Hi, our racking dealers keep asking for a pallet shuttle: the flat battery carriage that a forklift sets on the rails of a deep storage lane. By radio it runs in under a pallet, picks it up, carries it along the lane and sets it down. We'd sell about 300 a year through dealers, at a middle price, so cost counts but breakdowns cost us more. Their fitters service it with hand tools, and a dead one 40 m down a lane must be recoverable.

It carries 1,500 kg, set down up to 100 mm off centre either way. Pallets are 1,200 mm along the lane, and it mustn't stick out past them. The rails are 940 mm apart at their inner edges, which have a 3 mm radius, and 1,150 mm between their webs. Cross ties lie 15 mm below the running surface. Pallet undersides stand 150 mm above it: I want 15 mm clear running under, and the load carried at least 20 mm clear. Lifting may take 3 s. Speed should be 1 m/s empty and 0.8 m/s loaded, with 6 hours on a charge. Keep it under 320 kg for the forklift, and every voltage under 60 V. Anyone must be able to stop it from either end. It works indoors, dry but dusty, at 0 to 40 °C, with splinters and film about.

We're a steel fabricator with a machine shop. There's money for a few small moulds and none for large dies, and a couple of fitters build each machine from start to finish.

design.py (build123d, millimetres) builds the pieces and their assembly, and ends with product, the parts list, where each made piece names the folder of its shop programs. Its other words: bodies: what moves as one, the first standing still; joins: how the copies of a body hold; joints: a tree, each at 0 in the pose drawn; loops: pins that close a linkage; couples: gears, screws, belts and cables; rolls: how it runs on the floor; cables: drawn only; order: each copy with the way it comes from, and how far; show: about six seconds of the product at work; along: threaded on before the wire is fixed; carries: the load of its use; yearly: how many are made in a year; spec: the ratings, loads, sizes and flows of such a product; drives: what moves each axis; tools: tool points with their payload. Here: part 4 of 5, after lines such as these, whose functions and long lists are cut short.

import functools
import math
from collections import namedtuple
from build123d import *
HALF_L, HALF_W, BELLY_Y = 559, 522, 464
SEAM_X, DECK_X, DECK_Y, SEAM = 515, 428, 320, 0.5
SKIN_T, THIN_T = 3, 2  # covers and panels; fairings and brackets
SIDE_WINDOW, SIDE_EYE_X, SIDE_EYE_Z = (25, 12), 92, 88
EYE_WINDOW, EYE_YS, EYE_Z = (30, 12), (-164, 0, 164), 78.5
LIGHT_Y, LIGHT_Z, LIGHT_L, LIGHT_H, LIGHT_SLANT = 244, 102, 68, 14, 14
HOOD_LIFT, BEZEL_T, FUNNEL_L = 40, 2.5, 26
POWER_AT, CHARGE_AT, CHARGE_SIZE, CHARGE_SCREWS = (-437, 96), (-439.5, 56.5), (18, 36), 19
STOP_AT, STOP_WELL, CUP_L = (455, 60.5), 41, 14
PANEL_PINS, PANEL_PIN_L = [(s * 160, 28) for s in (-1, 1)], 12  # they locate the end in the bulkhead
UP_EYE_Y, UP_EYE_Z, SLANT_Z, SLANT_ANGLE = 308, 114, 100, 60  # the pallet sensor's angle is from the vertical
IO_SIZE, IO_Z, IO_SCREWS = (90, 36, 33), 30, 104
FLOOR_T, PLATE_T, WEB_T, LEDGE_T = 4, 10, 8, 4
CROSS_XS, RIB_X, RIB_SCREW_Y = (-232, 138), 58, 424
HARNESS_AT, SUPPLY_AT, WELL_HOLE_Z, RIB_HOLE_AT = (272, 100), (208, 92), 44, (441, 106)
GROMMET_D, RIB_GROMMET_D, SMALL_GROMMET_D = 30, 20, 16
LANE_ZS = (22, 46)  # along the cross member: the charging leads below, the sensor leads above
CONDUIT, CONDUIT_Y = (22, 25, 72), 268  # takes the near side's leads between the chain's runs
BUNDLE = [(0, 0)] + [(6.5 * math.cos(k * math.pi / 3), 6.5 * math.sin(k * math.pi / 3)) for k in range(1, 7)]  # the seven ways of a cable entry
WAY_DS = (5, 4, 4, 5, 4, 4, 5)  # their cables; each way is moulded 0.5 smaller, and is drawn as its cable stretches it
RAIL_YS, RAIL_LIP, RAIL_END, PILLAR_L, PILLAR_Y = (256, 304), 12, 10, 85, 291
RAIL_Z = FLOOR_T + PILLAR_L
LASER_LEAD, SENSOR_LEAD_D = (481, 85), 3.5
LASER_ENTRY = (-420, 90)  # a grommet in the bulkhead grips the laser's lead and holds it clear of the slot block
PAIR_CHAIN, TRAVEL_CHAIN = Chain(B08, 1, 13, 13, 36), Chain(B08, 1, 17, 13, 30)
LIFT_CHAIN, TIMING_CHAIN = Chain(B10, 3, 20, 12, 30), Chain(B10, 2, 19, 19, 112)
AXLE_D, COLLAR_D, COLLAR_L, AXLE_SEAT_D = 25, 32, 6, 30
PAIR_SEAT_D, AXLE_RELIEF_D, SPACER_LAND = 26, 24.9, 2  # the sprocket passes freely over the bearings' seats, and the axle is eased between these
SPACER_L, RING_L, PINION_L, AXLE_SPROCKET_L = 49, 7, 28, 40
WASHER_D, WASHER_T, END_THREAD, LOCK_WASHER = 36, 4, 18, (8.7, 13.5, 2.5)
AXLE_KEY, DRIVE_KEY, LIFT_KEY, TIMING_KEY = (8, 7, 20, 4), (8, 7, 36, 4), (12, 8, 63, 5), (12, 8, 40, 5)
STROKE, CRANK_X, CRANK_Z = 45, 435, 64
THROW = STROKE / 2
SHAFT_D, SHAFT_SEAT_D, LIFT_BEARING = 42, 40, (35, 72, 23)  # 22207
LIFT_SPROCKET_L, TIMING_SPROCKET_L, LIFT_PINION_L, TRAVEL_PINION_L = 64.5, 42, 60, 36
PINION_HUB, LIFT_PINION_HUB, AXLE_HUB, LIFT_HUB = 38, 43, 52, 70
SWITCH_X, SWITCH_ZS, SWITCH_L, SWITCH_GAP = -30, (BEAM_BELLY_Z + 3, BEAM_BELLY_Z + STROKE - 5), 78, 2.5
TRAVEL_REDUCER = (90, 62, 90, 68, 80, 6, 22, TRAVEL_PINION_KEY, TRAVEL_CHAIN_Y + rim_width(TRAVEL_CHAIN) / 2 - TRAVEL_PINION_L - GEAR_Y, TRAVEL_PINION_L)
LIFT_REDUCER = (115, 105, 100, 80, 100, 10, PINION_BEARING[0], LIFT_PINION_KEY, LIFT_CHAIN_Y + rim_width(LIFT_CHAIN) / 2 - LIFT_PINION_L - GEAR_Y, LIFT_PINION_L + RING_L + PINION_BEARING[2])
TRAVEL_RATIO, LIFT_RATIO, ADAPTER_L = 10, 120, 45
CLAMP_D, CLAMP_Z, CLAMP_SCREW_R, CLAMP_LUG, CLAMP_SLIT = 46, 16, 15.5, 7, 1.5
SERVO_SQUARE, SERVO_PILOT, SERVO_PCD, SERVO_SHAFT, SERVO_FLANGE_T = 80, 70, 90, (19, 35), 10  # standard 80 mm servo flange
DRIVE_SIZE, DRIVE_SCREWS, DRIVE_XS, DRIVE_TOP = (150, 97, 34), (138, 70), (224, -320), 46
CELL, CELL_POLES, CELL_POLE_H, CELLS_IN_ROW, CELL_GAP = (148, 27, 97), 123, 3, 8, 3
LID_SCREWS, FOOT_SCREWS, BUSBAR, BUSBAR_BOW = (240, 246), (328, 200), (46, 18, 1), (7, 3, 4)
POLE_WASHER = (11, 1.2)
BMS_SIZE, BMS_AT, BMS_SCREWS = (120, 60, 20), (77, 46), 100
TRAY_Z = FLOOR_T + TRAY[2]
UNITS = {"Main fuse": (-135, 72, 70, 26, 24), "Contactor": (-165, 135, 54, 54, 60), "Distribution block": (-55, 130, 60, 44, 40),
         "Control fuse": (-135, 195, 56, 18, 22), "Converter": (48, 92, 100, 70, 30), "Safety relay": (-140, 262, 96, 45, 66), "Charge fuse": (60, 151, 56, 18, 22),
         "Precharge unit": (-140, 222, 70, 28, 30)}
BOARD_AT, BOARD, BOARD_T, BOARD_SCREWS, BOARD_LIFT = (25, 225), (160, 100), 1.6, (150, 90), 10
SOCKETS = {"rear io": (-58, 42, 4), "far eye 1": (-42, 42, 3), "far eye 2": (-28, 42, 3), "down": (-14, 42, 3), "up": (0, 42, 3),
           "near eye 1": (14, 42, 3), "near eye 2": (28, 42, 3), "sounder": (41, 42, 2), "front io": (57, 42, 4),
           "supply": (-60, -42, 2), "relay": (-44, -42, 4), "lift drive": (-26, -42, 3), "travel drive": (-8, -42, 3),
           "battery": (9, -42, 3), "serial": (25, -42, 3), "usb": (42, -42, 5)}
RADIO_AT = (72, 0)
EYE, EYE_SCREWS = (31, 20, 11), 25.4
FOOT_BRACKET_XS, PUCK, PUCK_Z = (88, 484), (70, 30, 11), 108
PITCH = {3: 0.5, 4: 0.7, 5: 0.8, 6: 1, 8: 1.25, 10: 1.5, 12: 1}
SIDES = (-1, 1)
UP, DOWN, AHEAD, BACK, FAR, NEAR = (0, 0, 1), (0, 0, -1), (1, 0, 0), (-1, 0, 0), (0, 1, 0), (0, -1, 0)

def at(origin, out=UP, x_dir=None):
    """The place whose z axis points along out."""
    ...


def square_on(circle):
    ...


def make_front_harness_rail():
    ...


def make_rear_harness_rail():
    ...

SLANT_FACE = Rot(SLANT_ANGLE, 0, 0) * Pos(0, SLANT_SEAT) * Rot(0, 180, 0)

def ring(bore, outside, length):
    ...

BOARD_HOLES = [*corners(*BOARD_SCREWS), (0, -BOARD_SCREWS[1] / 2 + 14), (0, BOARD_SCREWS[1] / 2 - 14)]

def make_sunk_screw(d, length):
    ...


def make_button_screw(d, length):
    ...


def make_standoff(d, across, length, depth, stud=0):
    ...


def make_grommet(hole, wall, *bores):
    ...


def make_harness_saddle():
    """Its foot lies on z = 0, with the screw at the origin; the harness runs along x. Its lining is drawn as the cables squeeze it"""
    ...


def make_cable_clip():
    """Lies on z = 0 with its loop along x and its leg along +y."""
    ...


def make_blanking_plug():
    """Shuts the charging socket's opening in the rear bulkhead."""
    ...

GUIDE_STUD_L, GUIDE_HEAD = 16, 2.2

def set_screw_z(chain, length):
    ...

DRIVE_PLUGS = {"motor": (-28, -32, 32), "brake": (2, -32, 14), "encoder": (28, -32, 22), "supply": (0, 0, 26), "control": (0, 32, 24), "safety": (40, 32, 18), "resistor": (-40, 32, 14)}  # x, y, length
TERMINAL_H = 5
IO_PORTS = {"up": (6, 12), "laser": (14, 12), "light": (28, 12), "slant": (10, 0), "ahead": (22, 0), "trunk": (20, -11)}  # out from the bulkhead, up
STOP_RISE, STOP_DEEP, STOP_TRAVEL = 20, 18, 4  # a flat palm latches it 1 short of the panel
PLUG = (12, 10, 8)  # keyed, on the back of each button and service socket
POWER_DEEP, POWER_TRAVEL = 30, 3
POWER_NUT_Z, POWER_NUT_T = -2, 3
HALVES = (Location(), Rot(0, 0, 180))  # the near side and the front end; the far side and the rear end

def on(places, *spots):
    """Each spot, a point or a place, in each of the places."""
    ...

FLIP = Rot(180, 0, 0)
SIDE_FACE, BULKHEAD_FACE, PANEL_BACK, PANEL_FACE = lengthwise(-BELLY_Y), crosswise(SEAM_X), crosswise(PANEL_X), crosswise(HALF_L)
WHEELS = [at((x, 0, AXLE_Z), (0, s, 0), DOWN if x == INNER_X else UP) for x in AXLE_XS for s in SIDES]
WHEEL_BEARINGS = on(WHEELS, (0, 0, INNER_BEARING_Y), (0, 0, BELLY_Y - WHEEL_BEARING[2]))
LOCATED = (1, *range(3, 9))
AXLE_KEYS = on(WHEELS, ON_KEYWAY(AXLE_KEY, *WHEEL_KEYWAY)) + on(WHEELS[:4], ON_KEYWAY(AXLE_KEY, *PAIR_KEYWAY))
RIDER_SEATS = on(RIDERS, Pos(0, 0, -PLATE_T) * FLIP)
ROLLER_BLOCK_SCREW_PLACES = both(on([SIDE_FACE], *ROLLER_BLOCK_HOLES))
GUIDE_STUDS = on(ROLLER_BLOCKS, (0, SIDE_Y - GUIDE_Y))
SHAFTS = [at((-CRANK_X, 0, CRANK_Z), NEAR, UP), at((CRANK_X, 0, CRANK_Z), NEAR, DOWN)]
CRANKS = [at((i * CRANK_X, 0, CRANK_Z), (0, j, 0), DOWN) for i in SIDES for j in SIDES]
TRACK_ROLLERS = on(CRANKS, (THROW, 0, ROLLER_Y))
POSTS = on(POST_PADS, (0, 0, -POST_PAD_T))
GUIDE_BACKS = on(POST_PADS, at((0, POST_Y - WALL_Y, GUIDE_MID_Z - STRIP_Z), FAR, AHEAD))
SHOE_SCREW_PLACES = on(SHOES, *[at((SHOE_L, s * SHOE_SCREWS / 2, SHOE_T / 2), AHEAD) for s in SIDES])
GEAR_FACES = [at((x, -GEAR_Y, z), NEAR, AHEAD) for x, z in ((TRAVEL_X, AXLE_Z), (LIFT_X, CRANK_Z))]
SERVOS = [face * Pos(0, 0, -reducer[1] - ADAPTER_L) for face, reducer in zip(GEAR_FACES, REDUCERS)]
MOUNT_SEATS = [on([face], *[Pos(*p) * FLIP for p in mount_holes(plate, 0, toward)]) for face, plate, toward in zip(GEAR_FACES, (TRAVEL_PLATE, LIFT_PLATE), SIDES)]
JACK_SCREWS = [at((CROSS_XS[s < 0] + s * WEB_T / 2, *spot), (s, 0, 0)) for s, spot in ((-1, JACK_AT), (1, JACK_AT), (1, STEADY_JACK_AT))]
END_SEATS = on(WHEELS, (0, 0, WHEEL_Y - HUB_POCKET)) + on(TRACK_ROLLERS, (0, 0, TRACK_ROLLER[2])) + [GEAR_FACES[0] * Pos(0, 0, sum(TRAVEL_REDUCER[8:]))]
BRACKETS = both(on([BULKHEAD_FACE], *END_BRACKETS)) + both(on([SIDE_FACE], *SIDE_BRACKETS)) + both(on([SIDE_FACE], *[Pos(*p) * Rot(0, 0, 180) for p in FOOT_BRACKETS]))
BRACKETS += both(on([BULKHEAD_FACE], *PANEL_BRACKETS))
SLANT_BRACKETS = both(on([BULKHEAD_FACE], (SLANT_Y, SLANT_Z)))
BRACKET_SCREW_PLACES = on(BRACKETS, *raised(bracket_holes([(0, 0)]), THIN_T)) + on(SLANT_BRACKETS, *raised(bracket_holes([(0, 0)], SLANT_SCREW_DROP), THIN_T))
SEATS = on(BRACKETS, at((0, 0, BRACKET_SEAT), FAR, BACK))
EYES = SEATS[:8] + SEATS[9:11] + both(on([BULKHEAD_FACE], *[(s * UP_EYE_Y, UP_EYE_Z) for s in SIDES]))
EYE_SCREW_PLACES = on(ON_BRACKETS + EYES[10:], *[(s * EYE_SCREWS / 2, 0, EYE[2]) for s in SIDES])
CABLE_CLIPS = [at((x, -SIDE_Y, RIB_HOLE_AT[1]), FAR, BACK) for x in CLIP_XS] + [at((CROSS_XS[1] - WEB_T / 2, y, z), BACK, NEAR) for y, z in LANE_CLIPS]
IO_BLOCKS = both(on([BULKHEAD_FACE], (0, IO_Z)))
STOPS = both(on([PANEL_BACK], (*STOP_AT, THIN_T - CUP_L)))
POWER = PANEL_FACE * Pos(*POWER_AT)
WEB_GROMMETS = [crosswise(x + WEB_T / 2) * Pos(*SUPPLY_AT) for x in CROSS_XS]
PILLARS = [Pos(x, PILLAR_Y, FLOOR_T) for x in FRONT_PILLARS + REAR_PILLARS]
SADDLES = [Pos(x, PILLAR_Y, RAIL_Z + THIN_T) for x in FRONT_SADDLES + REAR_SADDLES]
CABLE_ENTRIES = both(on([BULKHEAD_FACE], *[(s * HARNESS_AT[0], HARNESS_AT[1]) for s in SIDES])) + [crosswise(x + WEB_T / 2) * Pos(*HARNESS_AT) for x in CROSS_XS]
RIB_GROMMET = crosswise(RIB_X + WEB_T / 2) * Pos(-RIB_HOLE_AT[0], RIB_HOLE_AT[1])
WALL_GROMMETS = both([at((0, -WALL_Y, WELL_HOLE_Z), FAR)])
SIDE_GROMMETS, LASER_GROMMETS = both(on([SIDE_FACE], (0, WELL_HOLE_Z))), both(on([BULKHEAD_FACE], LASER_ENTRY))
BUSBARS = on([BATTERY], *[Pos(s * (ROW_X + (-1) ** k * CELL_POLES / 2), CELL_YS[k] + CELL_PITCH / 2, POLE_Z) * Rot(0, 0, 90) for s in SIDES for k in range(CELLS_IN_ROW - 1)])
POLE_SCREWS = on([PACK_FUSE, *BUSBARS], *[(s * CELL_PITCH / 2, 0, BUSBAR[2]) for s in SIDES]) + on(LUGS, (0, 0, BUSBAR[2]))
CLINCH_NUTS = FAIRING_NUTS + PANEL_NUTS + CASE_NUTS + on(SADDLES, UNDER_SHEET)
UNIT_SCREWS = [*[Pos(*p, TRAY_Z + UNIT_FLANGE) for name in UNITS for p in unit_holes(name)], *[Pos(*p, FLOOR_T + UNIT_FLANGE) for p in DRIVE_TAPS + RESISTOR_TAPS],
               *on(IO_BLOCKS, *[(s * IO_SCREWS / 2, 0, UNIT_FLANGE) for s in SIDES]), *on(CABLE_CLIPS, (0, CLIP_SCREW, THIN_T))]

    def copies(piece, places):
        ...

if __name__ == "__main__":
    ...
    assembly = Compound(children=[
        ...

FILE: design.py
        at((0, -CONDUIT_Y, WELL_HOLE_Z), NEAR) * ring(*CONDUIT),  # Cable conduit-1
        *copies(make_grommet(SMALL_GROMMET_D, PLATE_T, 11), SIDE_GROMMETS),  # Side grommet
        *copies(make_grommet(SMALL_GROMMET_D, WEB_T, SENSOR_LEAD_D), LASER_GROMMETS),  # Laser grommet
        *copies(make_grommet(GROMMET_D, WEB_T, *WAY_DS), CABLE_ENTRIES),  # Cable entry
        *copies(make_standoff(4, 7, PILLAR_L, 12), PILLARS),  # Rail pillar
        *copies(make_sunk_screw(4, 12), on(PILLARS, Pos(0, 0, -FLOOR_T) * FLIP)),  # Pillar screw
        Pos(0, 0, RAIL_Z) * make_front_harness_rail(),  # Front harness rail-1
        Pos(0, 0, RAIL_Z) * make_rear_harness_rail(),  # Rear harness rail-1
        *copies(make_button_screw(4, 10), on(PILLARS, (0, 0, PILLAR_L + THIN_T)) + on(SADDLES, (0, 0, THIN_T))),  # Rail screw
        *copies(make_harness_saddle(), SADDLES),  # Harness saddle
        RIB_GROMMET * make_grommet(RIB_GROMMET_D, WEB_T, 14),  # Rib grommet-1
        *copies(make_cable_clip(), CABLE_CLIPS),  # Cable clip
        HALVES[1] * BULKHEAD_FACE * Pos(*CHARGE_AT) * make_blanking_plug(),  # Blanking plug-1
    ])


# ---------------------------------------------------------------- product

GREY, LIGHT_GREY, FRAME_GREY, BLACKENED = "#5b5c5e paint", "#c4c4c4 paint", "#3c3d3f paint", "blackened steel"
S235, S355, DC01, C45, ALLOY = "mild steel S235", "structural steel S355", "steel DC01", "steel C45", "alloy steel 42CrMo4"
MADE = {
    "Floor": (S235, FRAME_GREY), "Side plate": (S355, FRAME_GREY), "Inner wall": (S355, FRAME_GREY), "Bulkhead": (S235, FRAME_GREY),
    "Cross member": (S235, FRAME_GREY), "Well rib": (S235, FRAME_GREY), "Travel mount": (S355, FRAME_GREY), "Lift mount": (S355, FRAME_GREY),
    "Ledge": (S235, "zinc steel"), "Deck cover": (DC01, "#555658 paint"), "Well cover": (DC01, "#555658 paint"), "Fairing": (DC01, GREY), "Fairing tab": (DC01, GREY),
    "Rub strip": ("aluminium 5052-H32", "#cfcfcd anodised aluminium"), "Side window": ("acrylic", "#1c1c1e plastic"), "Front panel": (DC01, GREY), "Rear panel": (DC01, GREY),
    "Border": (DC01, "#555658 paint"), "Front corner cap": (DC01, GREY), "Rear corner cap": (DC01, LIGHT_GREY), "Stop cup": (S235, GREY), "Socket lug": (DC01, FRAME_GREY),
    "Red window": ("acrylic", "#5c0a12 plastic"), "Left lens": ("PC", "#4ff5e0 plastic"), "Right lens": ("PC", "#4ff5e0 plastic"), "Light board": ("FR4", "white"),
    "Laser hood": ("ABS", "#4a4b4d plastic"), "Angle bracket": (DC01, "zinc steel"), "Slant bracket": (DC01, "zinc steel"),
    "Wheel housing": ("ductile iron", BLACKENED), "Bearing spacer": (S235, "steel"), "Sprocket spacer": (S235, BLACKENED), "Drive axle": (ALLOY, BLACKENED),
    "Driven stub": (ALLOY, BLACKENED), "Idler stub": (ALLOY, BLACKENED), "Wheel hub": (C45, "#5fa39a paint"), "Tyre": ("TPU", "#56585a rubber"),
    "Wheel cap": ("PP", "#58595b plastic"), "End washer": (S235, "zinc steel"), "Roller block": (S235, "zinc steel"), "Chain shoe": ("acetal (POM)", "white plastic"),
    "Lift shaft": (ALLOY, BLACKENED), "Lift housing": (S355, BLACKENED), "Crank": (ALLOY, BLACKENED), "Slot block": ("wear steel 450 HB", BLACKENED),
    "Lift beam": (S355, "#4e4f51 paint"), "Lifting strip": (S355, "#4e4f51 paint"), "Post pad": (S355, "#4e4f51 paint"), "Guide post": (ALLOY, BLACKENED), "Guide block": (S235, "zinc steel"),
    "Battery case": (DC01, "#2a4d7a paint"), "Battery lid": (DC01, "#2a4d7a paint"), "Busbar": ("copper", "tin"),
    "Electrics tray": ("aluminium 5052-H32", "aluminium"), "Controller board": ("FR4", "green"),
    "Travel motor plate": (S355, "zinc steel"), "Lift motor plate": (S355, "zinc steel"), "Lift shim": (DC01, BLACKENED), "Chain guard": (DC01, "zinc steel"),
    "Chain pad": ("acetal (POM)", "white plastic"), "Chain rider": ("acetal (POM)", "white plastic"), "Rider pin": (C45, BLACKENED), "Panel lug": (S235, GREY),
    "Cell pad": ("foam", "#2a2a2c rubber"), "Cell end plate": ("aluminium 5052-H32", "aluminium"), "Battery liner": ("PC V0", "black plastic"),
    "Far inner wall": (S355, FRAME_GREY), "Steady lug": (S355, FRAME_GREY), "Pinion steady": (S355, BLACKENED), "Pinion washer": (S235, "zinc steel"),
    "Chain hatch": (DC01, "zinc steel"), "Front harness rail": (DC01, "zinc steel"), "Rear harness rail": (DC01, "zinc steel"),
}
# Socket cap screws are class 12.9, the other screws 8.8 or 10.9. All that have no lock washer, and the studs and standoffs, are set with thread locker.
STANDARD = {
    "Wall screw": "ISO10642 M4x12", "Deck screw": "ISO10642 M4x8", "Fairing screw": "ISO7380 M4x6", "Panel screw": "ISO7380 M4x10", "Light nut": "ISO4032 M4",
    "Hood screw": "ISO7380 M3x8", "Socket screw": "ISO4762 M3x22", "Service screw": "ISO7380 M3x6", "Bracket screw": "ISO4762 M4x8", "Sensor screw": "ISO4762 M3x16",
    "Laser screw": "ISO4762 M4x40", "Housing screw": "ISO10642 M6x16", "End bolt": "ISO4017 M8x20", "Roller block screw": "ISO10642 M6x20", "Set screw": "ISO4026 M6x8",
    "Shoe screw": "ISO4762 M6x35", "Clamp screw": "ISO4762 M5x16", "Servo screw": "ISO4762 M6x20", "Travel mount washer": "ISO7089 M8", "Travel mount screw": "ISO4762 M8x22",
    "Lift mount washer": "ISO7089 M10", "Lift mount screw": "ISO4762 M10x22", "Lift housing screw": "ISO4762 M8x25", "Cross pin": "ISO2338 10x50",
    "Slot block screw": "ISO4762 M6x70", "Post screw": "ISO4762 M6x18", "Guide dowel": "ISO2338 6x16", "Guide block screw": "ISO4762 M6x18",
    "Switch nut": "ISO4035 M12x1", "Case screw": "ISO7380 M4x8", "Battery screw": "ISO7380 M4x6", "Unit screw": "ISO4762 M4x8", "Board screw": "ISO7380 M3x6",
    "Tab screw": "ISO7380 M4x8", "Tray screw": "ISO4762 M4x10", "Clinch nut": "CLINCH M4", "Sensor nut": "CLINCH M3", "Wheel bearing inner": "BEARING 6205", "Wheel bearing outer": "BEARING 6205",
    "Travel reducer screw": "ISO10642 M6x20", "Lift reducer screw": "ISO10642 M10x25", "Jack screw": "ISO7380 M6x25", "Rider washer": "ISO7089 M8", "Rider bolt": "ISO4017 M8x25",
    "Pad screw": "ISO10642 M4x8", "Guard screw": "ISO7380 M4x6", "Pinion screw": "ISO10642 M8x25", "Steady washer": "ISO7089 M10", "Steady screw": "ISO4762 M10x30", "Rail screw": "ISO7380 M4x10", "Pillar screw": "ISO10642 M4x12",
}
SHOWING_SCREWS = ("Wall screw", "Deck screw", "Panel screw", "Hood screw", "Service screw", "Housing screw", "Post screw", "Roller block screw", "Tab screw")
SERVO = "brushless servo motor 48 V 750 W 3000 rpm 2.4 N m, 80 mm flange, with 24 V spring brake 4.5 N m and absolute encoder"
TRAVEL_GEAR = f"planetary reducer 90 mm, {TRAVEL_RATIO}:1, 60 N m"
LIFT_GEAR = f"planetary reducer 115 mm, {LIFT_RATIO}:1, 230 N m, 368 N m peak, 5 kN radial, long output shaft 25 x {LIFT_REDUCER[-1]}"
STOP_BUTTON = "emergency stop button 16 mm, short body, 34 mm head with grip bar, twist release, 2 NC, with plug"
POWER_BUTTON = "panel push button 22 mm, latching, flush, 5 A, with plug"
STUD_ROLLER, YOKE_ROLLER = "steel stud roller 50 x 10, hardened tread, on a sealed ball bearing, 2.3 kN static, M10", "yoke track roller bearing NUTR 20, 20 x 47 x 25"
SHAFT_BEARING, STEADY_BEARING = "sealed spherical roller bearing 22207, 35 x 72 x 23", "sealed spherical roller bearing 22205, 25 x 52 x 18"


def bought(name, material, finish, grams, *threads):
    return {"bought": name, "material": material, "finish": finish, "grams": grams, **({"threads": list(threads)} if threads else {})}


def thread(d, start, end, male=False, pitch=None):
    return {"male": male, "d": d, "pitch": pitch or PITCH[d], "from": list(start), "to": list(end)}


def upright(d, z0, z1, spots=((0, 0),), **kind):
    return [thread(d, (x, y, z0), (x, y, z1), **kind) for x, y in spots]


def sprocket(chain, teeth, bore, grams, hub=0, length=0):
    screws = [thread(6, (hub / 2, 0, set_screw_z(chain, length)), (bore / 2 + 3.3, 0, set_screw_z(chain, length)))] if hub else []
    return bought(f"sprocket {chain.size.name}-{chain.rows}, {teeth} teeth, hardened, bore {bore}, keyway", C45, "steel", grams, *screws)


def roller_chain(chain, more="", grams=0):
    kind = ("simplex", "duplex", "triplex")[chain.rows - 1]
    return bought(f"roller chain {chain.size.name}-{chain.rows}, {kind}, {chain.links} pitches{more}", "steel", "grey steel", round(chain.size.grams * chain.rows * chain.links) + grams)


def reducer(name, kind, sizes, grams):
    back, end = -sizes[1] - ADAPTER_L, sum(sizes[8:]) - 0.5
    return {name: bought(kind, "steel", "#25282c paint", grams, *upright(sizes[5], 0, -2 * sizes[5] - 2, square_on(sizes[4])), *upright(6, back, back + 14, square_on(SERVO_PCD))),
            f"{name} sun": bought(kind, "steel", "steel", 400, thread(5, *[(CLAMP_SCREW_R, y, back + CLAMP_Z) for y in (-CLAMP_SLIT / 2, -15)])), f"{name} output": bought(kind, "steel", "steel", 700, *upright(8, end, end - END_THREAD - 2))}


PIECES = {
    **{name: {"folder": name.lower().replace(" ", "_"), "material": material, "finish": finish} for name, (material, finish) in MADE.items()},
    **{name: {"folder": "corner_cap", "material": DC01, "finish": MADE[name][1]} for name in ("Front corner cap", "Rear corner cap")},
    **{name: {"bought": kind, **({"finish": BLACKENED} if name in SHOWING_SCREWS else {})} for name, kind in STANDARD.items()},
    "Panel stud": bought("weld stud M6 x 12, ISO 13918 PT, steel 4.8, copper plated", S235, "copper plated steel", 2.3, *upright(6, 2, 12, male=True)),
    "Light stud": bought("weld stud M4 x 15, ISO 13918 PT, steel 4.8, copper plated", S235, "copper plated steel", 1.3, *upright(4, 2, 15, male=True)),
    "Panel standoff": bought("hexagon standoff M6 x 40, female-female, 10 across flats, steel", "steel", "zinc steel", 21, *upright(6, 0, 15), *upright(6, 40, 25)),
    "Rail pillar": bought(f"hexagon standoff M4 x {PILLAR_L}, female-female, 7 across flats, steel", "steel", "zinc steel", 26, *upright(4, 0, 12), *upright(4, PILLAR_L, PILLAR_L - 12)),
    "Panel pin": bought("screw-in locating pin M6, 6 x 12, coned nose, steel", "steel", "zinc steel", 5, *upright(6, 0, -PANEL_PIN_L, male=True)),
    "Board standoff": bought("male-female hexagon standoff M3 x 10 + 4, 5.5 across flats, brass", "brass", "brass", 2.1, *upright(3, 0, -4, male=True), *upright(3, 10, 4)),
    "Hood standoff": bought("male-female hexagon standoff M3 x 40 + 6, 5.5 across flats, steel", "steel", "blackened steel", 8, *upright(3, 0, -6, male=True), *upright(3, HOOD_LIFT, HOOD_LIFT - 8)),
    "Light spacer": bought("round spacer M4 x 5, bore 4.2, outside 8, nylon", "pa6", "natural white nylon", 0.2),
    "Shoe washer": bought("large or penny washer ISO7093 M6, 18 x 1.6, zinc steel", "steel", "zinc steel", 2.8),
    "Lock washer": bought("wedge lock washer pair M8, {} x {} x {}".format(*LOCK_WASHER), "steel", "zinc steel", 1.5),
    "Circlip": {**bought("bore circlip DIN 472 52 x 2, groove 55 x 2.15", "spring steel", "blackened spring steel", 8.8), "flexible": True},
    **{name: bought("parallel key DIN6885 A {} x {} x {}, steel C45".format(*key), C45, "bright steel", grams) for name, key, grams in (("Axle key", AXLE_KEY, 8), ("Drive key", DRIVE_KEY, 15), ("Lift key", LIFT_KEY, 45), ("Timing key", TIMING_KEY, 28))},
    "Guide bush": bought("wrapped composite bush 25 x 28 x 20", "mild steel strip with sintered bronze and PTFE lining", "tin-plated steel", 19),
    "Web grommet": bought("rubber grommet for a 30 mm hole, 30 x 24, 8 mm panel", "rubber", "black rubber", 6),
    "Wall grommet": bought("rubber grommet for a 30 mm hole, 30 x 24, 10 mm panel", "rubber", "black rubber", 7),
    "Side grommet": bought("rubber grommet for a 16 mm hole, 16 x 11, 10 mm panel", "rubber", "black rubber", 3),
    "Laser grommet": bought("slit rubber grommet for a 16 mm hole, 8 mm panel, gripping a 3.5 mm cable", "rubber", "black rubber", 3),
    "Cable entry": bought("slit seven-way rubber grommet for a 30 mm hole, 8 mm panel, gripping 4 and 5 mm cables", "rubber", "black rubber", 10),
    "Rib grommet": bought("rubber grommet for a 20 mm hole, 20 x 14, 8 mm panel", "rubber", "black rubber", 3),
    "Cable clip": bought("nylon P-clip 11 mm, band 10 wide, M4", "pa6", "black plastic", 1),
    "Harness saddle": bought("rubber-lined one-hole saddle clip 18 mm, band 12 wide, M4", "steel", "zinc steel", 8),
    "Cable conduit": bought("rigid PVC conduit 25 x 1.5, 72 long", "PVC", "grey plastic", 11),
    "Blanking plug": bought("blind rubber grommet for a 21 x 40 mm opening, 8 mm panel", "rubber", "black rubber", 9),
    "Guide roller stud": bought(STUD_ROLLER, "steel", "steel", 35, *upright(10, 0, GUIDE_STUD_L, male=True)), "Guide roller": bought(STUD_ROLLER, "steel", "steel", 130),
    "Track roller core": bought(YOKE_ROLLER, "bearing steel 100Cr6", "steel", 65), "Track roller": bought(YOKE_ROLLER, "bearing steel 100Cr6", "steel", 180),
    "Lift bearing inner": bought(SHAFT_BEARING, "bearing steel 100Cr6", "steel", 130), "Lift bearing outer": bought(SHAFT_BEARING, "bearing steel 100Cr6", "steel", 310),
    "Pinion bearing inner": bought(STEADY_BEARING, "bearing steel 100Cr6", "steel", 50), "Pinion bearing outer": bought(STEADY_BEARING, "bearing steel 100Cr6", "steel", 130),
    "Wheel sprocket": sprocket(PAIR_CHAIN, PAIR_CHAIN.teeth, PAIR_SEAT_D, 175), "Travel pinion": sprocket(TRAVEL_CHAIN, TRAVEL_CHAIN.pinion, TRAVEL_REDUCER[6], 255),
    "Axle sprocket": sprocket(TRAVEL_CHAIN, TRAVEL_CHAIN.teeth, AXLE_SEAT_D, 510, AXLE_HUB, AXLE_SPROCKET_L), "Lift pinion": sprocket(LIFT_CHAIN, LIFT_CHAIN.pinion, LIFT_REDUCER[6], 680),
    "Lift sprocket": sprocket(LIFT_CHAIN, LIFT_CHAIN.teeth, SHAFT_SEAT_D, 2050, LIFT_HUB, LIFT_SPROCKET_L),
    "Timing sprocket": sprocket(TIMING_CHAIN, TIMING_CHAIN.teeth, SHAFT_SEAT_D, 1240, LIFT_HUB, TIMING_SPROCKET_L),
    "Wheel chain": roller_chain(PAIR_CHAIN), "Travel chain": roller_chain(TRAVEL_CHAIN), "Lift chain": roller_chain(LIFT_CHAIN),
    "Timing chain": roller_chain(TIMING_CHAIN, " in two lengths, with two M10 turnbuckles", 650),
    **reducer("Travel reducer", TRAVEL_GEAR, TRAVEL_REDUCER, 2500), **reducer("Lift reducer", LIFT_GEAR, LIFT_REDUCER, 7000),
    "Servo stator": bought(SERVO, "aluminium", "#1d1e20 paint", 1900), "Servo rotor": bought(SERVO, "steel", "steel", 800),
    "Servo brake": bought(SERVO, "steel", "aluminium", 700), "Servo encoder": bought(SERVO, "aluminium", "#a3261f paint", 150),
    "Servo drive": bought("servo drive 48 V, 25 A, 60 A peak, CANopen, with brake chopper, and two-channel safe torque off that also drops its brake output", "aluminium", "#2b2d30 paint", 550),
    "Brake resistor": bought("aluminium-housed braking resistor 1.5 ohm, 100 W, 2 kJ a pulse, sand-filled and failing open, with latching thermal switch 120 C, NC, 2 A", "aluminium", "aluminium", 200),
    "Cell": bought("lithium iron phosphate prismatic cell 3.2 V 30 Ah, 148 x 27 x 97", "aluminium", "#2f6fc0 plastic", 780, *upright(5, CELL[2] + CELL_POLE_H, CELL[2] - 4, [(s * CELL_POLES / 2, 0) for s in SIDES])),
    "Cell band": {**bought("polyester strapping band 16 x 0.8, tensioned and friction welded", "PET", "#1f7a46 plastic", 13), "flexible": True},
    "Pole screw": bought("button head screw M5 x 8 with captive conical spring washer", "steel", "zinc steel", 2.6, *upright(5, 0, POLE_WASHER[1] - 8, male=True)),
    "Pack fuse": bought("bolt-down fuse 100 A 80 V", "copper", "#d8d4c8 plastic", 9),
    "Battery strap": bought(f"flat webbing carrying handle with riveted eyes, {LID_SCREWS[1]} between holes", "webbing", "black fabric", 15),
    "Cable lug": bought("bare ring terminal 10 mm2, M5", "copper", "tin", 4),
    "Battery manager": bought("battery protection and management module, 16 cells, 80 A, with thermistors, switch input and CAN", "aluminium", "#b02a22 paint", 260, *upright(4, 0, -9, [(s * BMS_SCREWS / 2, 0) for s in SIDES])),
    "Battery connector": bought("keyed battery socket with plug, 75 A, power, charge and signal contacts", "PBT-GF30 V0", "#d9731a plastic", 90),
    "Main fuse": bought("covered fuse holder with bolt-in fuse 60 A 80 V", "PA6-GF30 V0", "black plastic", 70),
    "Control fuse": bought("covered fuse holder with fuse 5 A 80 V", "PA6-GF30 V0", "black plastic", 30),
    "Charge fuse": bought("covered fuse holder with fuse 20 A 80 V", "PA6-GF30 V0", "black plastic", 30),
    "Contactor": bought("sealed DC contactor 100 A 80 V, coil 24 V 6 W with suppressor, mirror contact", "PA6-GF30 V0", "#1f2022 plastic", 330),
    "Precharge unit": bought("precharge module 48 V: relay 24 V 1 W, resistor 22 ohm, coil output at 90 % of the supply, interlock loop", "PA6-GF30 V0", "#2b2d30 plastic", 80),
    "Distribution block": bought("covered two-pole distribution block 125 A", "PA6 V0", "#9aa0a6 plastic", 160),
    "Converter": bought("DC-DC converter 48 V to 24 V, 150 W", "aluminium", "aluminium", 380),
    "Safety relay": bought("two-channel safety relay 24 V 2 W, 3 NO contacts at once and 3 NO after 1.5 s, 6 A, with monitored 24 V start and feedback loop", "PA6 V0", "#e3c01c plastic", 320),
    "Photocell": bought("photoelectric sensor 24 V 0.6 W, PNP, 31 x 20 x 11", "PBT-GF30", "black plastic", 20),
    "Pallet sensor": bought("time-of-flight distance sensor 24 V 0.8 W, 0.05 to 4 m, 31 x 20 x 11", "PBT-GF30", "black plastic", 20),
    "Ranging laser": bought("laser distance sensor 24 V 2 W, 0.03 to 10 m", "zinc", "black paint", 190),
    "Lift switch": bought("inductive proximity sensor M12 x 1, 24 V 0.2 W, PNP, NO and NC, 4 mm", "brass", "nickel", 35, *upright(12, -4, -SWITCH_L, male=True)),
    "IO block": bought("CANopen input and output block 24 V 2 W, 12 sockets", "PA6-GF30", "#2b2d30 plastic", 140),
    "Antenna": bought("low-profile antenna 868 MHz", "ABS", "black plastic", 25), "Sounder": bought("piezo sounder 24 V 0.5 W", "ABS", "black plastic", 25),
    "Stop button body": bought(STOP_BUTTON, "pa6", "black plastic", 9, *upright(16, 0, -8, male=True, pitch=1)), "Stop button head": bought(STOP_BUTTON, "pa6", "#d8403c plastic", 9),
    "Stop button nut": bought(STOP_BUTTON, "pa6", "grey plastic", 2, *upright(16, 0, 4, pitch=1)),
    "Power button body": bought(POWER_BUTTON, "stainless steel 304", "white paint", 29, *upright(22, 0, -16, male=True, pitch=1)), "Power button": bought(POWER_BUTTON, "stainless steel 304", "white paint", 5),
    "Power button nut": bought(POWER_BUTTON, "nickel brass", "nickel", 5, *upright(22, POWER_NUT_Z, POWER_NUT_Z - POWER_NUT_T, pitch=1)),
    "Charging socket": bought("two-pole battery charging connector 50 A", "PC V0", "#b9c4c6 plastic", 35),
    "Service socket": bought("D-size panel data socket with dust cap", "PA6", "white plastic", 20),
}


def named(name, *numbers):
    """Copies by their numbers; a range stands for several."""
    return [f"{name}-{k}" for n in numbers for k in (n if isinstance(n, range) else (n,))]


def to(last, first=1):
    return range(first, last + 1)


def share(k, each):
    """The numbers of the kth set of so many copies."""
    return to(k * each, (k - 1) * each + 1)


def out_of(place):
    return [round(v, 3) for v in Plane(place).z_dir]


def end_fixing(k):
    return [f"End washer-{k}", f"Lock washer-{k}", f"End bolt-{k}"]


def wheel(k):
    return [*named("Wheel bearing inner", share(k, 2)), *[f"{name}-{k}" for name in ("Bearing spacer", "Axle key", "Wheel hub", "Tyre", "Wheel cap")], *end_fixing(k),
            *([f"Axle key-{k + 8}", f"Wheel sprocket-{k}", f"Sprocket spacer-{k}"] if k <= 4 else [])]


def crank(k):
    return [*[f"{name}-{k}" for name in ("Lift bearing inner", "Crank", "Cross pin", "Track roller core")], *end_fixing(k + 8)]

def strip(k):
    return [f"Lifting strip-{k}", f"Lift beam-{k}", *named("Post pad", share(k, 2)), *named("Guide post", share(k, 2)), *named("Post screw", share(k, 8)), *named("Slot block", share(k, 2)), *named("Slot block screw", share(k, 4))]


WHEEL_JOINTS = ["travel", "travel", "near drive wheel", "far drive wheel", "near inner idler", "far inner idler", "near outer idler", "far outer idler"]
STUBS = {k: f"Driven stub-{k - 2}" if k <= 4 else f"Idler stub-{k - 4}" for k in to(8, 3)}
STRIPS, SHAFT_JOINTS, DRIVEN = ("near strip", "far strip"), ("lift", "front cranks"), ("travel", "lift")
BODIES = {
    "frame": [],
    "travel": ["Drive axle-1", "Drive key-1", "Axle sprocket-1", "Set screw-1", *wheel(1), *wheel(2)],
    **{WHEEL_JOINTS[k - 1]: [stub, *wheel(k)] for k, stub in STUBS.items()},
    "lift": ["Lift shaft-1", "Lift key-1", "Lift sprocket-1", "Set screw-2", "Timing key-1", "Timing sprocket-1", "Set screw-3", *crank(1), *crank(2)],
    "front cranks": ["Lift shaft-2", "Timing key-2", "Timing sprocket-2", "Set screw-4", *crank(3), *crank(4)],
    "travel pinion": ["Travel reducer output-1", "Travel pinion-1", *end_fixing(len(END_SEATS))],
    "lift pinion": ["Lift reducer output-1", "Lift pinion-1", "Sprocket spacer-5", "Pinion bearing inner-1", "Pinion washer-1", "Pinion screw-1"],
    **{f"{axis} rotor": [f"Servo rotor-{k}", f"{axis.title()} reducer sun-1", f"Clamp screw-{k}"] for k, axis in enumerate(DRIVEN, 1)},
    **{name: strip(k) for k, name in enumerate(STRIPS, 1)},
    **{f"track roller {k}": [f"Track roller-{k}"] for k in to(4)},
    **{f"guide roller {k}": [f"Guide roller-{k}"] for k in to(4)},
    "front stop": ["Stop button head-1"], "rear stop": ["Stop button head-2"], "power": ["Power button-1"],
}


def joint(name, place, axis=FAR, kind="hinge", on_body="frame", **more):
    return {"name": name, "type": kind, "on": on_body, "moves": name, "at": list(place.position), "axis": list(axis), **more}


JOINTS = [
    joint("travel", WHEELS[0]),
    *[joint(WHEEL_JOINTS[k - 1], WHEEL_BEARINGS[2 * k - 1]) for k in STUBS],
    # the cranks have no hard stop, and may overrun either end by a quarter turn: the encoder and the two lift switches end the half turn
    joint("lift", SHAFTS[0], range=[0, 180]), joint("front cranks", SHAFTS[1]),
    *[joint(f"{axis} pinion", face) for axis, face in zip(DRIVEN, GEAR_FACES)],
    *[joint(f"{axis} rotor", face) for axis, face in zip(DRIVEN, SERVOS)],
    *[joint(name, POSTS[2 * k], UP, "slide", range=[0, STROKE]) for k, name in enumerate(STRIPS)],
    *[joint(f"track roller {k + 1}", place, on_body=SHAFT_JOINTS[k // 2]) for k, place in enumerate(TRACK_ROLLERS)],
    *[joint(f"guide roller {k + 1}", place, UP) for k, place in enumerate(GUIDE_STUDS)],
    *[joint(name, place, out_of(place * FLIP), "slide", range=[0, STOP_TRAVEL]) for name, place in zip(("front stop", "rear stop"), STOPS)],
    joint("power", POWER, BACK, "slide", range=[0, POWER_TRAVEL]),
]
COUPLES = [
    *[{"follows": WHEEL_JOINTS[k + 1], "drive": "travel", "ratio": 1, "between": [f"Wheel sprocket-{k + 2}", f"Wheel sprocket-{k}"], "belt": f"Wheel chain-{k}"} for k in (1, 2)],
    {"follows": "travel pinion", "drive": "travel", "ratio": TRAVEL_CHAIN.teeth / TRAVEL_CHAIN.pinion, "between": ["Travel pinion-1", "Axle sprocket-1"], "belt": "Travel chain-1"},
    {"follows": "lift pinion", "drive": "lift", "ratio": LIFT_CHAIN.teeth / LIFT_CHAIN.pinion, "between": ["Lift pinion-1", "Lift sprocket-1"], "belt": "Lift chain-1"},
    {"follows": "front cranks", "drive": "lift", "ratio": 1, "between": ["Timing sprocket-2", "Timing sprocket-1"], "belt": "Timing chain-1"},
    *[{"follows": f"{axis} rotor", "drive": f"{axis} pinion", "ratio": ratio, "between": [f"{axis.title()} reducer sun-1", f"{axis.title()} reducer output-1"], "unit": True} for axis, ratio in zip(DRIVEN, (TRAVEL_RATIO, LIFT_RATIO))],
]

PANELS, WALLS, RAILS = ("Front panel-1", "Rear panel-1"), ("Inner wall-1", "Far inner wall-1"), ("Front harness rail-1", "Rear harness rail-1")
# bracket, what it carries, and the number of its pair of nuts
CARRIERS = [*[(f"Angle bracket-{k}", f"Photocell-{k}", k) for k in to(8)], ("Angle bracket-9", "Sounder-1", 13), ("Angle bracket-10", "Photocell-9", 9), ("Angle bracket-11", "Photocell-10", 10),
            ("Angle bracket-12", "Antenna-1", 14), ("Slant bracket-1", "Pallet sensor-1", 11), ("Slant bracket-2", "Pallet sensor-2", 12)]
RAIL_NUTS = (named("Clinch nut", to(21, 19)), named("Clinch nut", 22, 23))
CAPS = (named("Front corner cap", 1, 2), named("Rear corner cap", 1, 2))


def dowels(k):
    return named("Guide dowel", share(k, 2))


def stack(k):
    """A row of cells from one end plate to the other."""
    pads, cells = named("Cell pad", share(k, CELLS_IN_ROW + 1)), named("Cell", share(k, CELLS_IN_ROW))
    return [f"Cell end plate-{2 * k - 1}", *[copy for pair in zip(pads, cells) for copy in pair], pads[-1], f"Cell end plate-{2 * k}"]


def joined(how, first, others):
    return [[first, other, how] for other in others]


JOINS = [
    # MAG fillet welds in the chassis and under the strips
    *joined("weld", "Floor-1", [*named("Side plate", 1, 2), *WALLS, *named("Bulkhead", 1, 2), *named("Cross member", 1, 2), "Travel mount-1", "Lift mount-1", "Steady lug-1"]),
    *[j for k in (1, 2) for j in joined("weld", f"Bulkhead-{k}", [*named("Side plate", 1, 2), *WALLS])],
    *[j for k in (1, 2) for j in joined("weld", WALLS[k - 1], [*named("Cross member", 1, 2), *named("Well rib", share(k, 2))])],
    *[j for k in (1, 2) for j in joined("weld", f"Side plate-{k}", named("Well rib", share(k, 2)))],
    ["Cross member-2", "Travel mount-1", "weld"], ["Cross member-1", "Lift mount-1", "weld"], ["Bulkhead-2", "Lift mount-1", "weld"], ["Cross member-1", "Steady lug-1", "weld"], ["Bulkhead-1", "Socket lug-1", "weld"],
    *[[f"Lifting strip-{k}", f"Lift beam-{k}", "weld"] for k in (1, 2)],
    *[j for k in (1, 2) for name in ("Lifting strip", "Lift beam") for j in joined("weld", f"{name}-{k}", named("Post pad", share(k, 2)))],
    # TIG seams, ground flush, and stud welds on the end panels
    *[j for k in (1, 2) for j in joined("weld", PANELS[k - 1], [f"Border-{k}", f"Stop cup-{k}", *CAPS[k - 1], *named("Panel lug", share(k, 2)), *named("Panel stud", share(k, 6)), *named("Light stud", share(k, 4))])],
    *[j for k in (1, 2) for j in joined("weld", f"Fairing-{k}", named("Fairing tab", share(k, 2)))],
    *[j for bracket, _, k in CARRIERS for j in joined("press", bracket, named("Sensor nut", share(k, 2)))],
    *[[f"Angle bracket-{k + 12}", f"Clinch nut-{k}", "press"] for k in to(12)], *joined("press", "Battery case-1", named("Clinch nut", to(18, 13))),
    *[j for k in (1, 2) for j in joined("glue", PANELS[k - 1], named("Red window", share(k, 3)))],
    *[j for k in (1, 2) for j in joined("glue", f"Fairing-{k}", [f"Rub strip-{k}", *named("Side window", share(k, 2))])],
    *[[f"Wheel hub-{k}", f"Tyre-{k}", "overmould"] for k in to(8)], *[[f"Wheel cap-{k}", f"Wheel hub-{k}", "snap"] for k in to(8)],
    *[j for k in to(8) for j in joined("press", STUBS.get(k, "Drive axle-1"), named("Wheel bearing inner", share(k, 2)))],
    *[[f"Lift shaft-{(k + 1) // 2}", f"Lift bearing inner-{k}", "press"] for k in to(4)],
    *[[f"Crank-{k}", f"Cross pin-{k}", "press"] for k in to(4)],
    *[j for k in to(4) for j in joined("press", f"Guide block-{k}", named("Guide bush", share(k, 2)) + dowels(k))],
    *[[f"Servo rotor-{k}", f"{axis.title()} reducer sun-1", "clamp"] for k, axis in enumerate(DRIVEN, 1)],
    *[j for k in (1, 2) for j in joined("snap", f"Bulkhead-{k}", named("Cable entry", share(k, 2)))], *[[f"Cross member-{k}", f"Cable entry-{k + 4}", "snap"] for k in (1, 2)], ["Bulkhead-2", "Blanking plug-1", "snap"],
    ["Wall grommet-1", "Cable conduit-1", "press"], *[j for rail, nuts in zip(RAILS, RAIL_NUTS) for j in joined("press", rail, nuts)],
    # the pads and the liners are self-adhesive, and the banded rows are bedded in an elastic adhesive; the battery is changed as a whole
    *[[*pair, "glue"] for k in (1, 2) for pair in zip(stack(k), stack(k)[1:])],
    *[j for k in (1, 2) for band in named("Cell band", share(k, 2)) for j in joined("tie", band, named("Cell end plate", share(k, 2)))],
    *joined("glue", "Battery liner-1", ["Battery case-1", *named("Cell", to(2 * CELLS_IN_ROW))]), ["Battery lid-1", "Battery liner-2", "glue"],
]

# ---- Order of assembly


def put(copies, way=None, travel=150):
    return {"put": list(copies), **({"from": list(way), "travel": travel} if way else {})}


def swung(copies, way, travel, then=UP):
    """Leaves along way, and then out of the open top."""
    return {"put": list(copies), "path": [[travel * v for v in way], [150 * v for v in then]]}


def driven_in(name, places, numbers=None, travel=30):
    """Screws, nuts and pins along their own axes; those of one direction make a step."""
    ways = {}
    for k in numbers or to(len(places)):
        ways.setdefault(tuple(out_of(places[k - 1])), []).append(f"{name}-{k}")
    return [put(copies, way, travel) for way, copies in ways.items()]


def group(name, *steps):
    return {"group": name, "steps": list(steps)}


def bearing(name, k):
    return [f"{name} inner-{k}", f"{name} outer-{k}"]


def sprocket_steps(k):
    out = out_of(WHEELS[k - 1])
    return [put([f"Axle key-{k + 8}"], out_of(AXLE_KEYS[k + 7]), 20), put([f"Wheel sprocket-{k}"], out, 160), put([f"Sprocket spacer-{k}"], out, 160)] if k <= 4 else []


def cartridge_steps(k):
    out = out_of(WHEELS[k - 1])
    bearings = [put(bearing("Wheel bearing", 2 * k - 1), out), put([f"Bearing spacer-{k}"], out), put(bearing("Wheel bearing", 2 * k), out)]
    if k not in LOCATED:
        return [*sprocket_steps(k), put([f"Wheel housing-{k}"], out), *bearings]
    inner, outer = named("Circlip", share(LOCATED.index(k) + 1, 2))
    return [*sprocket_steps(k), group(f"housing {k}", put([f"Wheel housing-{k}"]), put([inner], [-v for v in out], 20)), put([f"@housing {k}"], out), *bearings, put([outer], out, 60)]


def fixing_steps(k, out):
    return [put([copy], out, travel) for copy, travel in zip(end_fixing(k), (20, 20, 35))]


def wheel_steps(k):
    out = out_of(WHEELS[k - 1])
    cartridge = [group(f"cartridge {k}", put([STUBS[k]]), *cartridge_steps(k)), put([f"@cartridge {k}"], out, 200)] if k in STUBS else cartridge_steps(k)
    return [*cartridge, put(named("Housing screw", share(k, 4)), out, 60), put([f"Axle key-{k}"], out_of(AXLE_KEYS[k - 1]), 20),
            group(f"wheel {k}", put([f"Wheel hub-{k}"]), {"put": [f"Tyre-{k}"], "in_place": "poured"}),
            put([f"@wheel {k}"], out, 60), *fixing_steps(k, out), put([f"Wheel cap-{k}"], out, 20)]


def gear_motor_steps(k, axis):
    name, seats = f"{axis} reducer", MOUNT_SEATS[k - 1]
    outboard = [["Sprocket spacer-5"], bearing("Pinion bearing", 1), ["Pinion washer-1"], ["Pinion screw-1"], ["Pinion steady-1"]]
    shaft_end = fixing_steps(len(END_SEATS), NEAR) if k == 1 else [put(copies, NEAR, 40) for copies in outboard]
    return [group(f"{axis} gear motor", put([f"{name}-1", f"{name} sun-1", f"{name} output-1"]),
                  put([f"Servo {part}-{k}" for part in ("stator", "rotor", "brake", "encoder")], FAR, 50), put(named("Servo screw", share(k, 4)), FAR, 200), put([f"Clamp screw-{k}"], UP, 70),
                  put([f"{axis} motor plate-1"], NEAR, 100), put(named(f"{name} screw", to(4)), NEAR, 100), put([f"{axis} pinion-1"], NEAR, 70), *shaft_end),
            put([f"@{axis} gear motor"], UP), *driven_in(f"{axis} mount washer", seats, travel=350), *driven_in(f"{axis} mount screw", seats, travel=350), *driven_in("Jack screw", JACK_SCREWS, [k])]


def steady_steps():
    """Both jack screws are turned alike; the motor plate is clamped first, and then the steady where the shaft puts it."""
    return [*[swung([f"Steady {name}-{k}"], FAR, travel) for k in (1, 2) for name, travel in (("washer", 20), ("screw", 32))], *driven_in("Jack screw", JACK_SCREWS, [3])]


def rider_steps(k):
    inward = out_of(RIDER_SEATS[k - 1])
    return [group(f"rider {k}", put([f"Rider pin-{k}"]), put([f"Chain rider-{k}"], inward, 40)), put([f"@rider {k}"], UP), put([f"Rider washer-{k}"], inward, 30), put([f"Rider bolt-{k}"], inward, 30)]


def shaft_steps(k):
    keys = out_of(SHAFTS[k - 1] * at((0, 0, 0), AHEAD))
    drive = [put(["Lift key-1"], keys, 20), put(["Lift sprocket-1"], NEAR, 200), put(["Set screw-2"], keys, 20)] if k == 1 else []
    return [group(f"lift shaft {k}", put([f"Lift shaft-{k}"]), *drive, put([f"Timing key-{k}"], keys, 20), put([f"Timing sprocket-{k}"], NEAR), put([f"Set screw-{k + 2}"], keys, 20)),
            put([f"@lift shaft {k}"], UP)]


def crank_steps(k):
    out = out_of(CRANKS[k - 1])
    return [swung(bearing("Lift bearing", k), out, 55), swung([f"Lift shim-{k}"], out, 55), swung([f"Lift housing-{k}"], out, 55),  # the bearing goes on warm
            put([f"Lock washer-{n + len(END_SEATS)}" for n in share(k, 4)], out, 10), put(named("Lift housing screw", share(k, 4)), out, 30),
            swung([f"Crank-{k}"], out, 26), put([f"Cross pin-{k}"], UP)]


def roller_steps(k):
    """A mandrel brings the track roller in through the side plate's window, and its bolt is driven through this too."""
    out, (washer, *bolt) = out_of(CRANKS[k - 1]), end_fixing(k + 8)
    way = [[26 * v for v in out], [0, 0, THROW], [100 * v for v in out]]
    return [{"put": [f"Track roller core-{k}", f"Track roller-{k}"], "path": way}, {"put": [washer], "path": way}, *[put([copy], out) for copy in bolt]]


def guide_steps(k):
    out = out_of(GUIDE_BACKS[k - 1])
    return [group(f"guide {k}", put([f"Guide block-{k}"]), put([f"Guide bush-{2 * k - 1}"], DOWN, 30), put([f"Guide bush-{2 * k}"], UP, 30), *[put([dowel], out, 30) for dowel in dowels(k)]),
            swung([f"@guide {k}"], [-v for v in out], 12), put(named("Guide block screw", share(k, 4)), out, 30)]


def row_steps(k):
    first, *rest = stack(k)
    return [group(f"row {k}", put([first]), *[put([copy], FAR, 30) for copy in rest], {"put": named("Cell band", share(k, 2)), "in_place": "wound"}), put([f"@row {k}"], (SIDES[k - 1], 0, 0), 160)]


def end_steps(k):
    """An end is plugged in while it is held 100 off the bulkhead, then slides onto its pins, under the lowered strips if need be; its screws go in through the border's notches."""
    out, back = (AHEAD, BACK) if k == 1 else (BACK, AHEAD)
    controls = [put(["Power button body-1", "Power button-1"], out, 50), put(["Power button nut-1"], back, 50),
                put(named("Service socket", 1, 2), out, 40), put(named("Service screw", to(4)), out, 20)] if k == 1 else []
    return [group(f"end {k}", put([PANELS[k - 1]]), put(named("Panel stud", share(k, 6)) + named("Light stud", share(k, 4)), back, 50),
                  put([f"Stop cup-{k}", *named("Panel lug", share(k, 2))], back, 50), put([f"Border-{k}"], back), put(CAPS[k - 1], back, 50),
                  put(named("Panel standoff", share(k, 6)), back, 30), put(named("Panel pin", share(k, 2)), back, 30), put(named("Red window", share(k, 3)), out, 10), put([f"Left lens-{k}", f"Right lens-{k}"], back, 30),
                  put(named("Light spacer", share(k, 4)), back, 30), put(named("Light board", share(k, 2)), back, 30), put(named("Light nut", share(k, 4)), back, 30),
                  put([f"Stop button body-{k}", f"Stop button head-{k}"], out, 50), put([f"Stop button nut-{k}"], back, 50), *controls),
            put(named("Hood standoff", share(k, 4)), out, 30), put([f"@end {k}"], out), put(named("Panel screw", share(k, 2)), UP), put([f"Laser hood-{k}"], out, 60), put(named("Hood screw", share(k, 4)), out, 60)]


def closing_steps(k):
    """The posts stand in their bushes when the strip comes down on them, and are screwed to it from above."""
    out = (0, SIDES[k - 1], 0)
    return [group(f"strip {k}", put([f"Lifting strip-{k}"]), put([f"Lift beam-{k}"], DOWN, 30), put(named("Post pad", share(k, 2)), DOWN, 60),
                  put(named("Slot block", share(k, 2)), DOWN, 30), put(named("Slot block screw", share(k, 4)), DOWN, 100)),
            put(named("Guide post", share(k, 2)), UP), put([f"@strip {k}"], UP), put(named("Post screw", share(k, 8)), UP, 30), *roller_steps(k), *roller_steps(k + 2),
            swung([f"Ranging laser-{k}"], (SIDES[k - 1], 0, 0), 30, out), put(named("Laser screw", share(k, 2)), out, 60),
            group(f"fairing {k}", put([f"Fairing-{k}"]), put(named("Fairing tab", share(k, 2)), [-v for v in out], 30), put([f"Rub strip-{k}", *named("Side window", share(k, 2))], out, 10)), put([f"@fairing {k}"], out, 100),
            put(named("Fairing screw", share(k, 4)), DOWN, 30), put(named("Tab screw", share(k, 2)), out, 80)]


def sensor_steps(bracket, sensor, k):
    screws = share(k, 2)
    seat, wall = EYE_SCREW_PLACES[screws[0] - 1], (BRACKETS if bracket.startswith("Angle") else SLANT_BRACKETS)[int(bracket.split("-")[1]) - 1]
    return [group(f"{sensor} on its bracket", put([bracket]), put(named("Sensor nut", share(k, 2)), out_of(seat * FLIP), 5), put([sensor], out_of(seat), 20), put(named("Sensor screw", screws), out_of(seat), 30)),
            put([f"@{sensor} on its bracket"], out_of(wall), 80)]


def foot_steps(k):
    return [group(f"foot {k}", put([f"Angle bracket-{k + 12}"]), put([f"Clinch nut-{k}"], out_of(SEATS[k + 11] * FLIP), 30)), put([f"@foot {k}"], out_of(BRACKETS[k + 11]), 80)]


CHAINS = [(name, k) for name, count in (("Wheel chain", 2), ("Travel chain", 1), ("Lift chain", 1), ("Timing chain", 1)) for k in to(count)]
ORDER = [
    put(["Floor-1"]), put(WALLS, UP), put(named("Cross member", 1, 2), UP), put(["Steady lug-1"], UP),
    put(["Travel mount-1", "Lift mount-1"], UP), put(named("Well rib", to(4)), UP),
    put(["Side plate-1"], NEAR), put(["Side plate-2"], FAR), put(named("Bulkhead", 1, 2), UP), put(["Socket lug-1"], AHEAD, 50),
    *driven_in("Web grommet", WEB_GROMMETS), *driven_in("Wall grommet", WALL_GROMMETS), *driven_in("Side grommet", SIDE_GROMMETS),
    *driven_in("Laser grommet", LASER_GROMMETS), *driven_in("Cable entry", CABLE_ENTRIES), put(["Blanking plug-1"], BACK, 30), put(["Rib grommet-1"], AHEAD, 30),
    *driven_in("Cable clip", CABLE_CLIPS), *driven_in("Unit screw", UNIT_SCREWS, to(36, 31)),
    put(named("Chain pad", 1, 2), UP), put(named("Pad screw", to(4)), UP), *rider_steps(1), *rider_steps(2),
    group("axle", put(["Drive axle-1"]), put(["Drive key-1"], UP, 20)), put(["Axle sprocket-1"], UP), put(["@axle"], FAR, 1050), put(["Set screw-1"], UP),
    *[step for k in to(8) for step in wheel_steps(k)],
    *gear_motor_steps(1, "Travel"), *gear_motor_steps(2, "Lift"), *steady_steps(),
    *[step for k in to(4) for step in guide_steps(k)],
    *shaft_steps(1), *shaft_steps(2), *[step for k in to(4) for step in crank_steps(k)],
    put(named("Roller block", to(4)), UP), *driven_in("Roller block screw", ROLLER_BLOCK_SCREW_PLACES),
    *[put([f"Guide roller stud-{k}", f"Guide roller-{k}"], DOWN, 40) for k in to(4)],
    put(named("Chain shoe", 1, 2), UP), *driven_in("Shoe washer", SHOE_SCREW_PLACES), *driven_in("Shoe screw", SHOE_SCREW_PLACES, travel=40),
    *[{"put": [f"{name}-{k}"], "in_place": "opened"} for name, k in CHAINS],
    put(["Chain guard-1", "Chain hatch-1"], UP), put(named("Guard screw", to(4)), UP), put(["Cable conduit-1"], FAR, 80),
    put(named("Lift switch", 1, 2), NEAR, 80), put(named("Switch nut", 1, 2), NEAR, 30), put(named("Switch nut", 3, 4), FAR, 70),
    group("electrics", put(["Electrics tray-1"]), put([f"{name}-1" for name in UNITS], UP, 30), put(named("Unit screw", to(16)), UP, 80),
          put(named("Board standoff", to(len(BOARD_HOLES))), UP, 30), put(["Controller board-1"], UP, 30), put(named("Board screw", to(len(BOARD_HOLES))), UP, 30)),
    put(["@electrics"], UP), put([*named("Servo drive", 1, 2), "Brake resistor-1"], UP), put(named("Tray screw", to(4)) + named("Unit screw", to(26, 17)), UP),
    put(named("Rail pillar", to(4)), UP), put(named("Pillar screw", to(4)), DOWN, 30),
    *[step for rail, nuts in zip(RAILS, RAIL_NUTS) for step in (group(f"{rail} with its nuts", put([rail]), put(nuts, DOWN, 10)), put([f"@{rail} with its nuts"], UP))],
    put(named("Harness saddle", to(len(SADDLES))), UP), put(named("Rail screw", to(len(PILLARS + SADDLES))), UP),
    group("battery", put(["Battery case-1"]), *driven_in("Clinch nut", CLINCH_NUTS, to(18, 13), 10), put(["Battery liner-1"], AHEAD, 320),
          put(["Battery manager-1"], AHEAD, 160), put(["Battery connector-1"], FAR, 30), put(named("Case screw", to(8, 5)), FAR, 20), *row_steps(1), *row_steps(2),
          put([*named("Busbar", to(len(BUSBARS))), *named("Cable lug", 1, 2), "Pack fuse-1"], UP, 3), put(named("Pole screw", to(len(POLE_SCREWS))), UP, 30),
          group("lid", put(["Battery lid-1"]), put(["Battery liner-2"], DOWN)), put(["@lid"], UP), put(named("Battery strap", 1, 2), UP, 20), put(named("Case screw", to(4)), UP, 20)),
    put(["@battery"], UP), put(named("Battery screw", to(4)), UP),
    put(["Charging socket-1"], AHEAD, 60), put(named("Socket screw", 1, 2), FAR, 30),
    *driven_in("IO block", IO_BLOCKS, travel=60), *driven_in("Unit screw", UNIT_SCREWS, to(30, 27), 60),
    *[step for carrier in CARRIERS[12:] for step in sensor_steps(*carrier)],
    *driven_in("Bracket screw", BRACKET_SCREW_PLACES, to(52, 49)),
    *[step for carrier in CARRIERS[:12] for step in sensor_steps(*carrier)],
    *[step for k in to(12) for step in foot_steps(k)], *driven_in("Bracket screw", BRACKET_SCREW_PLACES, to(48), 60),
    *driven_in("Photocell", EYES, to(14, 11), 60), *driven_in("Sensor screw", EYE_SCREW_PLACES, to(36, 29), 60),
    put(named("Ledge", 1, 2), UP), put(named("Wall screw", to(8)), UP), *end_steps(1), *end_steps(2),
    put(named("Well cover", 1, 2), UP), put(named("Wall screw", to(16, 9)) + named("Deck screw", to(12, 9)), UP), *closing_steps(1), *closing_steps(2),
    put(["Deck cover-1"], UP), put(named("Deck screw", to(8)), UP),
]

# ---- Cables


def cable(d, colour, *points):
    """A cable through the corners given, each rounded to four diameters."""
    points = [Vector(*p) for p in points]
    ways = [(b - a).normalized() for a, b in zip(points, points[1:])]
    wants = [0, *[4 * d * math.tan(math.radians(a.get_angle(b)) / 2) for a, b in zip(ways, ways[1:])], 0]
    room = [min(1, ((b - a).length - 0.5) / max(wants[k] + wants[k + 1], 1e-6)) for k, (a, b) in enumerate(zip(points, points[1:]))]
    through = [(points[0], ways[0])]
    for k in range(1, len(points) - 1):
        lead = wants[k] * min(room[k - 1], room[k])
        through += [(points[k] - ways[k - 1] * lead, ways[k - 1]), (points[k] + ways[k] * lead, ways[k])]
    through.append((points[-1], ways[-1]))
    return {"d": d, "finish": f"{colour} rubber", "through": [["frame", [round(v, 2) for v in p], [round(v, 3) for v in way]] for p, way in through]}


def level(point, z):
    return (point[0], point[1], z)


def arch(d, colour, start, end, z):
    return cable(d, colour, start, level(start, z), level(end, z), end)


def terminal(name, end, across=0):
    x, y, length, _, height = UNITS[name]
    return (x + end * 0.3 * length, y + across, TRAY_Z + height + TERMINAL_H)


def socket(name):
    return (BOARD_AT[0] + SOCKETS[name][0], BOARD_AT[1] + SOCKETS[name][1], TRAY_Z + BOARD_LIFT + BOARD_T)


def drop(point, z):
    """The last two corners of a cable that comes down on a socket."""
    return [level(point, z), point]


def drive_plug(k, name):
    return (DRIVE_XS[k] + DRIVE_PLUGS[name][0], SUPPLY_AT[0] + DRIVE_PLUGS[name][1], DRIVE_TOP)


def in_bundle(k):
    """The y and z of the kth of seven cables in the harness grommets."""
    return (HARNESS_AT[0] + BUNDLE[k][0], HARNESS_AT[1] + BUNDLE[k][1])


def from_end(s, k, x):
    """The corners of a cable from the room behind an end panel, at x, to the middle bay."""
    return [(s * x, *in_bundle(k)), (CROSS_XS[s > 0] - s * 16, *in_bundle(k))]


def end_cables(s):
    """Sensors, lights and stop button behind one end panel: s is 1 at the front and -1 at the rear."""
    local = lambda *points: [(s * x, s * y, z) for x, y, z in points]
    port = lambda name, side, y=IO_SIZE[0] / 2 + 2: (SEAM_X + IO_PORTS[name][0], side * y, IO_Z + IO_PORTS[name][1])
    home = lambda name, side, y: [port(name, side, y), port(name, side)]
    eye_x, up_x, lane_x, lane_z = port("ahead", 1)[0], port("up", 1)[0], SEAM_X + 18, 60
    half, runs = EYE[0] / 2, []
    for side in SIDES:
        runs += [local((eye_x, side * (EYE_YS[2] - half), EYE_Z), (eye_x, side * 120, EYE_Z), *home("ahead", side, 120)),
                 local((up_x, side * (UP_EYE_Y + half), UP_EYE_Z - 6), (up_x, side * 342, UP_EYE_Z - 6), *home("up", side, 342)),
                 local((port("light", 1)[0], side * LIGHT_Y, LIGHT_Z - 4), *home("light", side, LIGHT_Y))]
    slant = (SLANT_BRACKETS[0] * SLANT_FACE * Pos(half, -6, EYE[2] / 2)).position
    laser_x = port("laser", 1)[0]
    runs += [local((eye_x, -half, EYE_Z), (eye_x, -80, EYE_Z), *home("slant", -1, 80)),
             local(tuple(slant), (slant.X, 100, slant.Z), *home("slant", 1, 100)),
             local((LASER_LEAD[0], -BELLY_Y, LASER_LEAD[1]), (LASER_LEAD[0], *LASER_ENTRY), (laser_x + 2, *LASER_ENTRY), (laser_x + 2, -385, LASER_LEAD[1]), *home("laser", -1, 385))]
    trunk_x, plug_x, stop_y = port("trunk", 1)[0], STOPS[0].position.X - STOP_DEEP - PLUG[2] / 2, s * (STOP_AT[0] - PLUG[0] / 2)
    trunk = [*local(*home("trunk", s, in_bundle(0)[0])[::-1]), *from_end(s, 0, trunk_x), *drop(socket("front io" if s > 0 else "rear io"), in_bundle(0)[1])]
    stop = [(s * plug_x, stop_y, STOP_AT[1]), (s * plug_x, s * 435, STOP_AT[1]), (s * lane_x, s * 400, lane_z), (s * lane_x, in_bundle(5)[0], lane_z), *from_end(s, 5, lane_x),
            *drop(level(terminal("Safety relay", s, 6), terminal("Safety relay", s)[2]), in_bundle(5)[1] + 3)]
    return [*[cable(SENSOR_LEAD_D, "black", *run) for run in runs], cable(5, "violet", *trunk), cable(4, "yellow", *stop)]


def behind_guard(x, z, lane_z):
    """The corners of a lead from the conduit, between the chain guard and the battery, to the lane."""
    return [(x, -255 - x, z), (50, -255 - x, z), (85, -261 - x, lane_z), (LANE_X + x, -261 - x, lane_z)]


def side_cables(s):
    """From the two photocells and the sounder or antenna behind one fairing: s is -1 on the near side."""
    side = "near" if s < 0 else "far"
    radio = (BOARD_AT[0] + RADIO_AT[0], BOARD_AT[1] + RADIO_AT[1], socket("up")[2])
    starts = [(i * (SIDE_EYE_X - EYE[0] / 2), SIDE_EYE_Z, i * 50, i * 2.2, -1.3, socket(f"{side} eye {k}")) for k, i in enumerate(SIDES, 1)]
    starts.append((PUCK[0] / 2, PUCK_Z + PUCK[2] / 2, 58, 0, 2.6, socket("sounder") if s < 0 else radio))
    runs = []
    for x0, z0, x1, x, rise, end in starts:
        y, z = s * (BELLY_Y + 22 + rise), WELL_HOLE_Z + rise
        inside = [*behind_guard(x, z, LANE_ZS[1] + rise), (LANE_X + x, 15 - rise, LANE_ZS[1] + rise), (LANE_X + x, 15 - rise, z + 32)] if s < 0 else [(x, 300, z), (x + 24, 300, z + 24)]
        runs.append([(x0, y, z0), (x1, y, z0), (x1, y, z), (x, y, z), *inside, *drop(end, inside[-1][2])])
    return [cable(3.5, "black", *run) for run in runs]
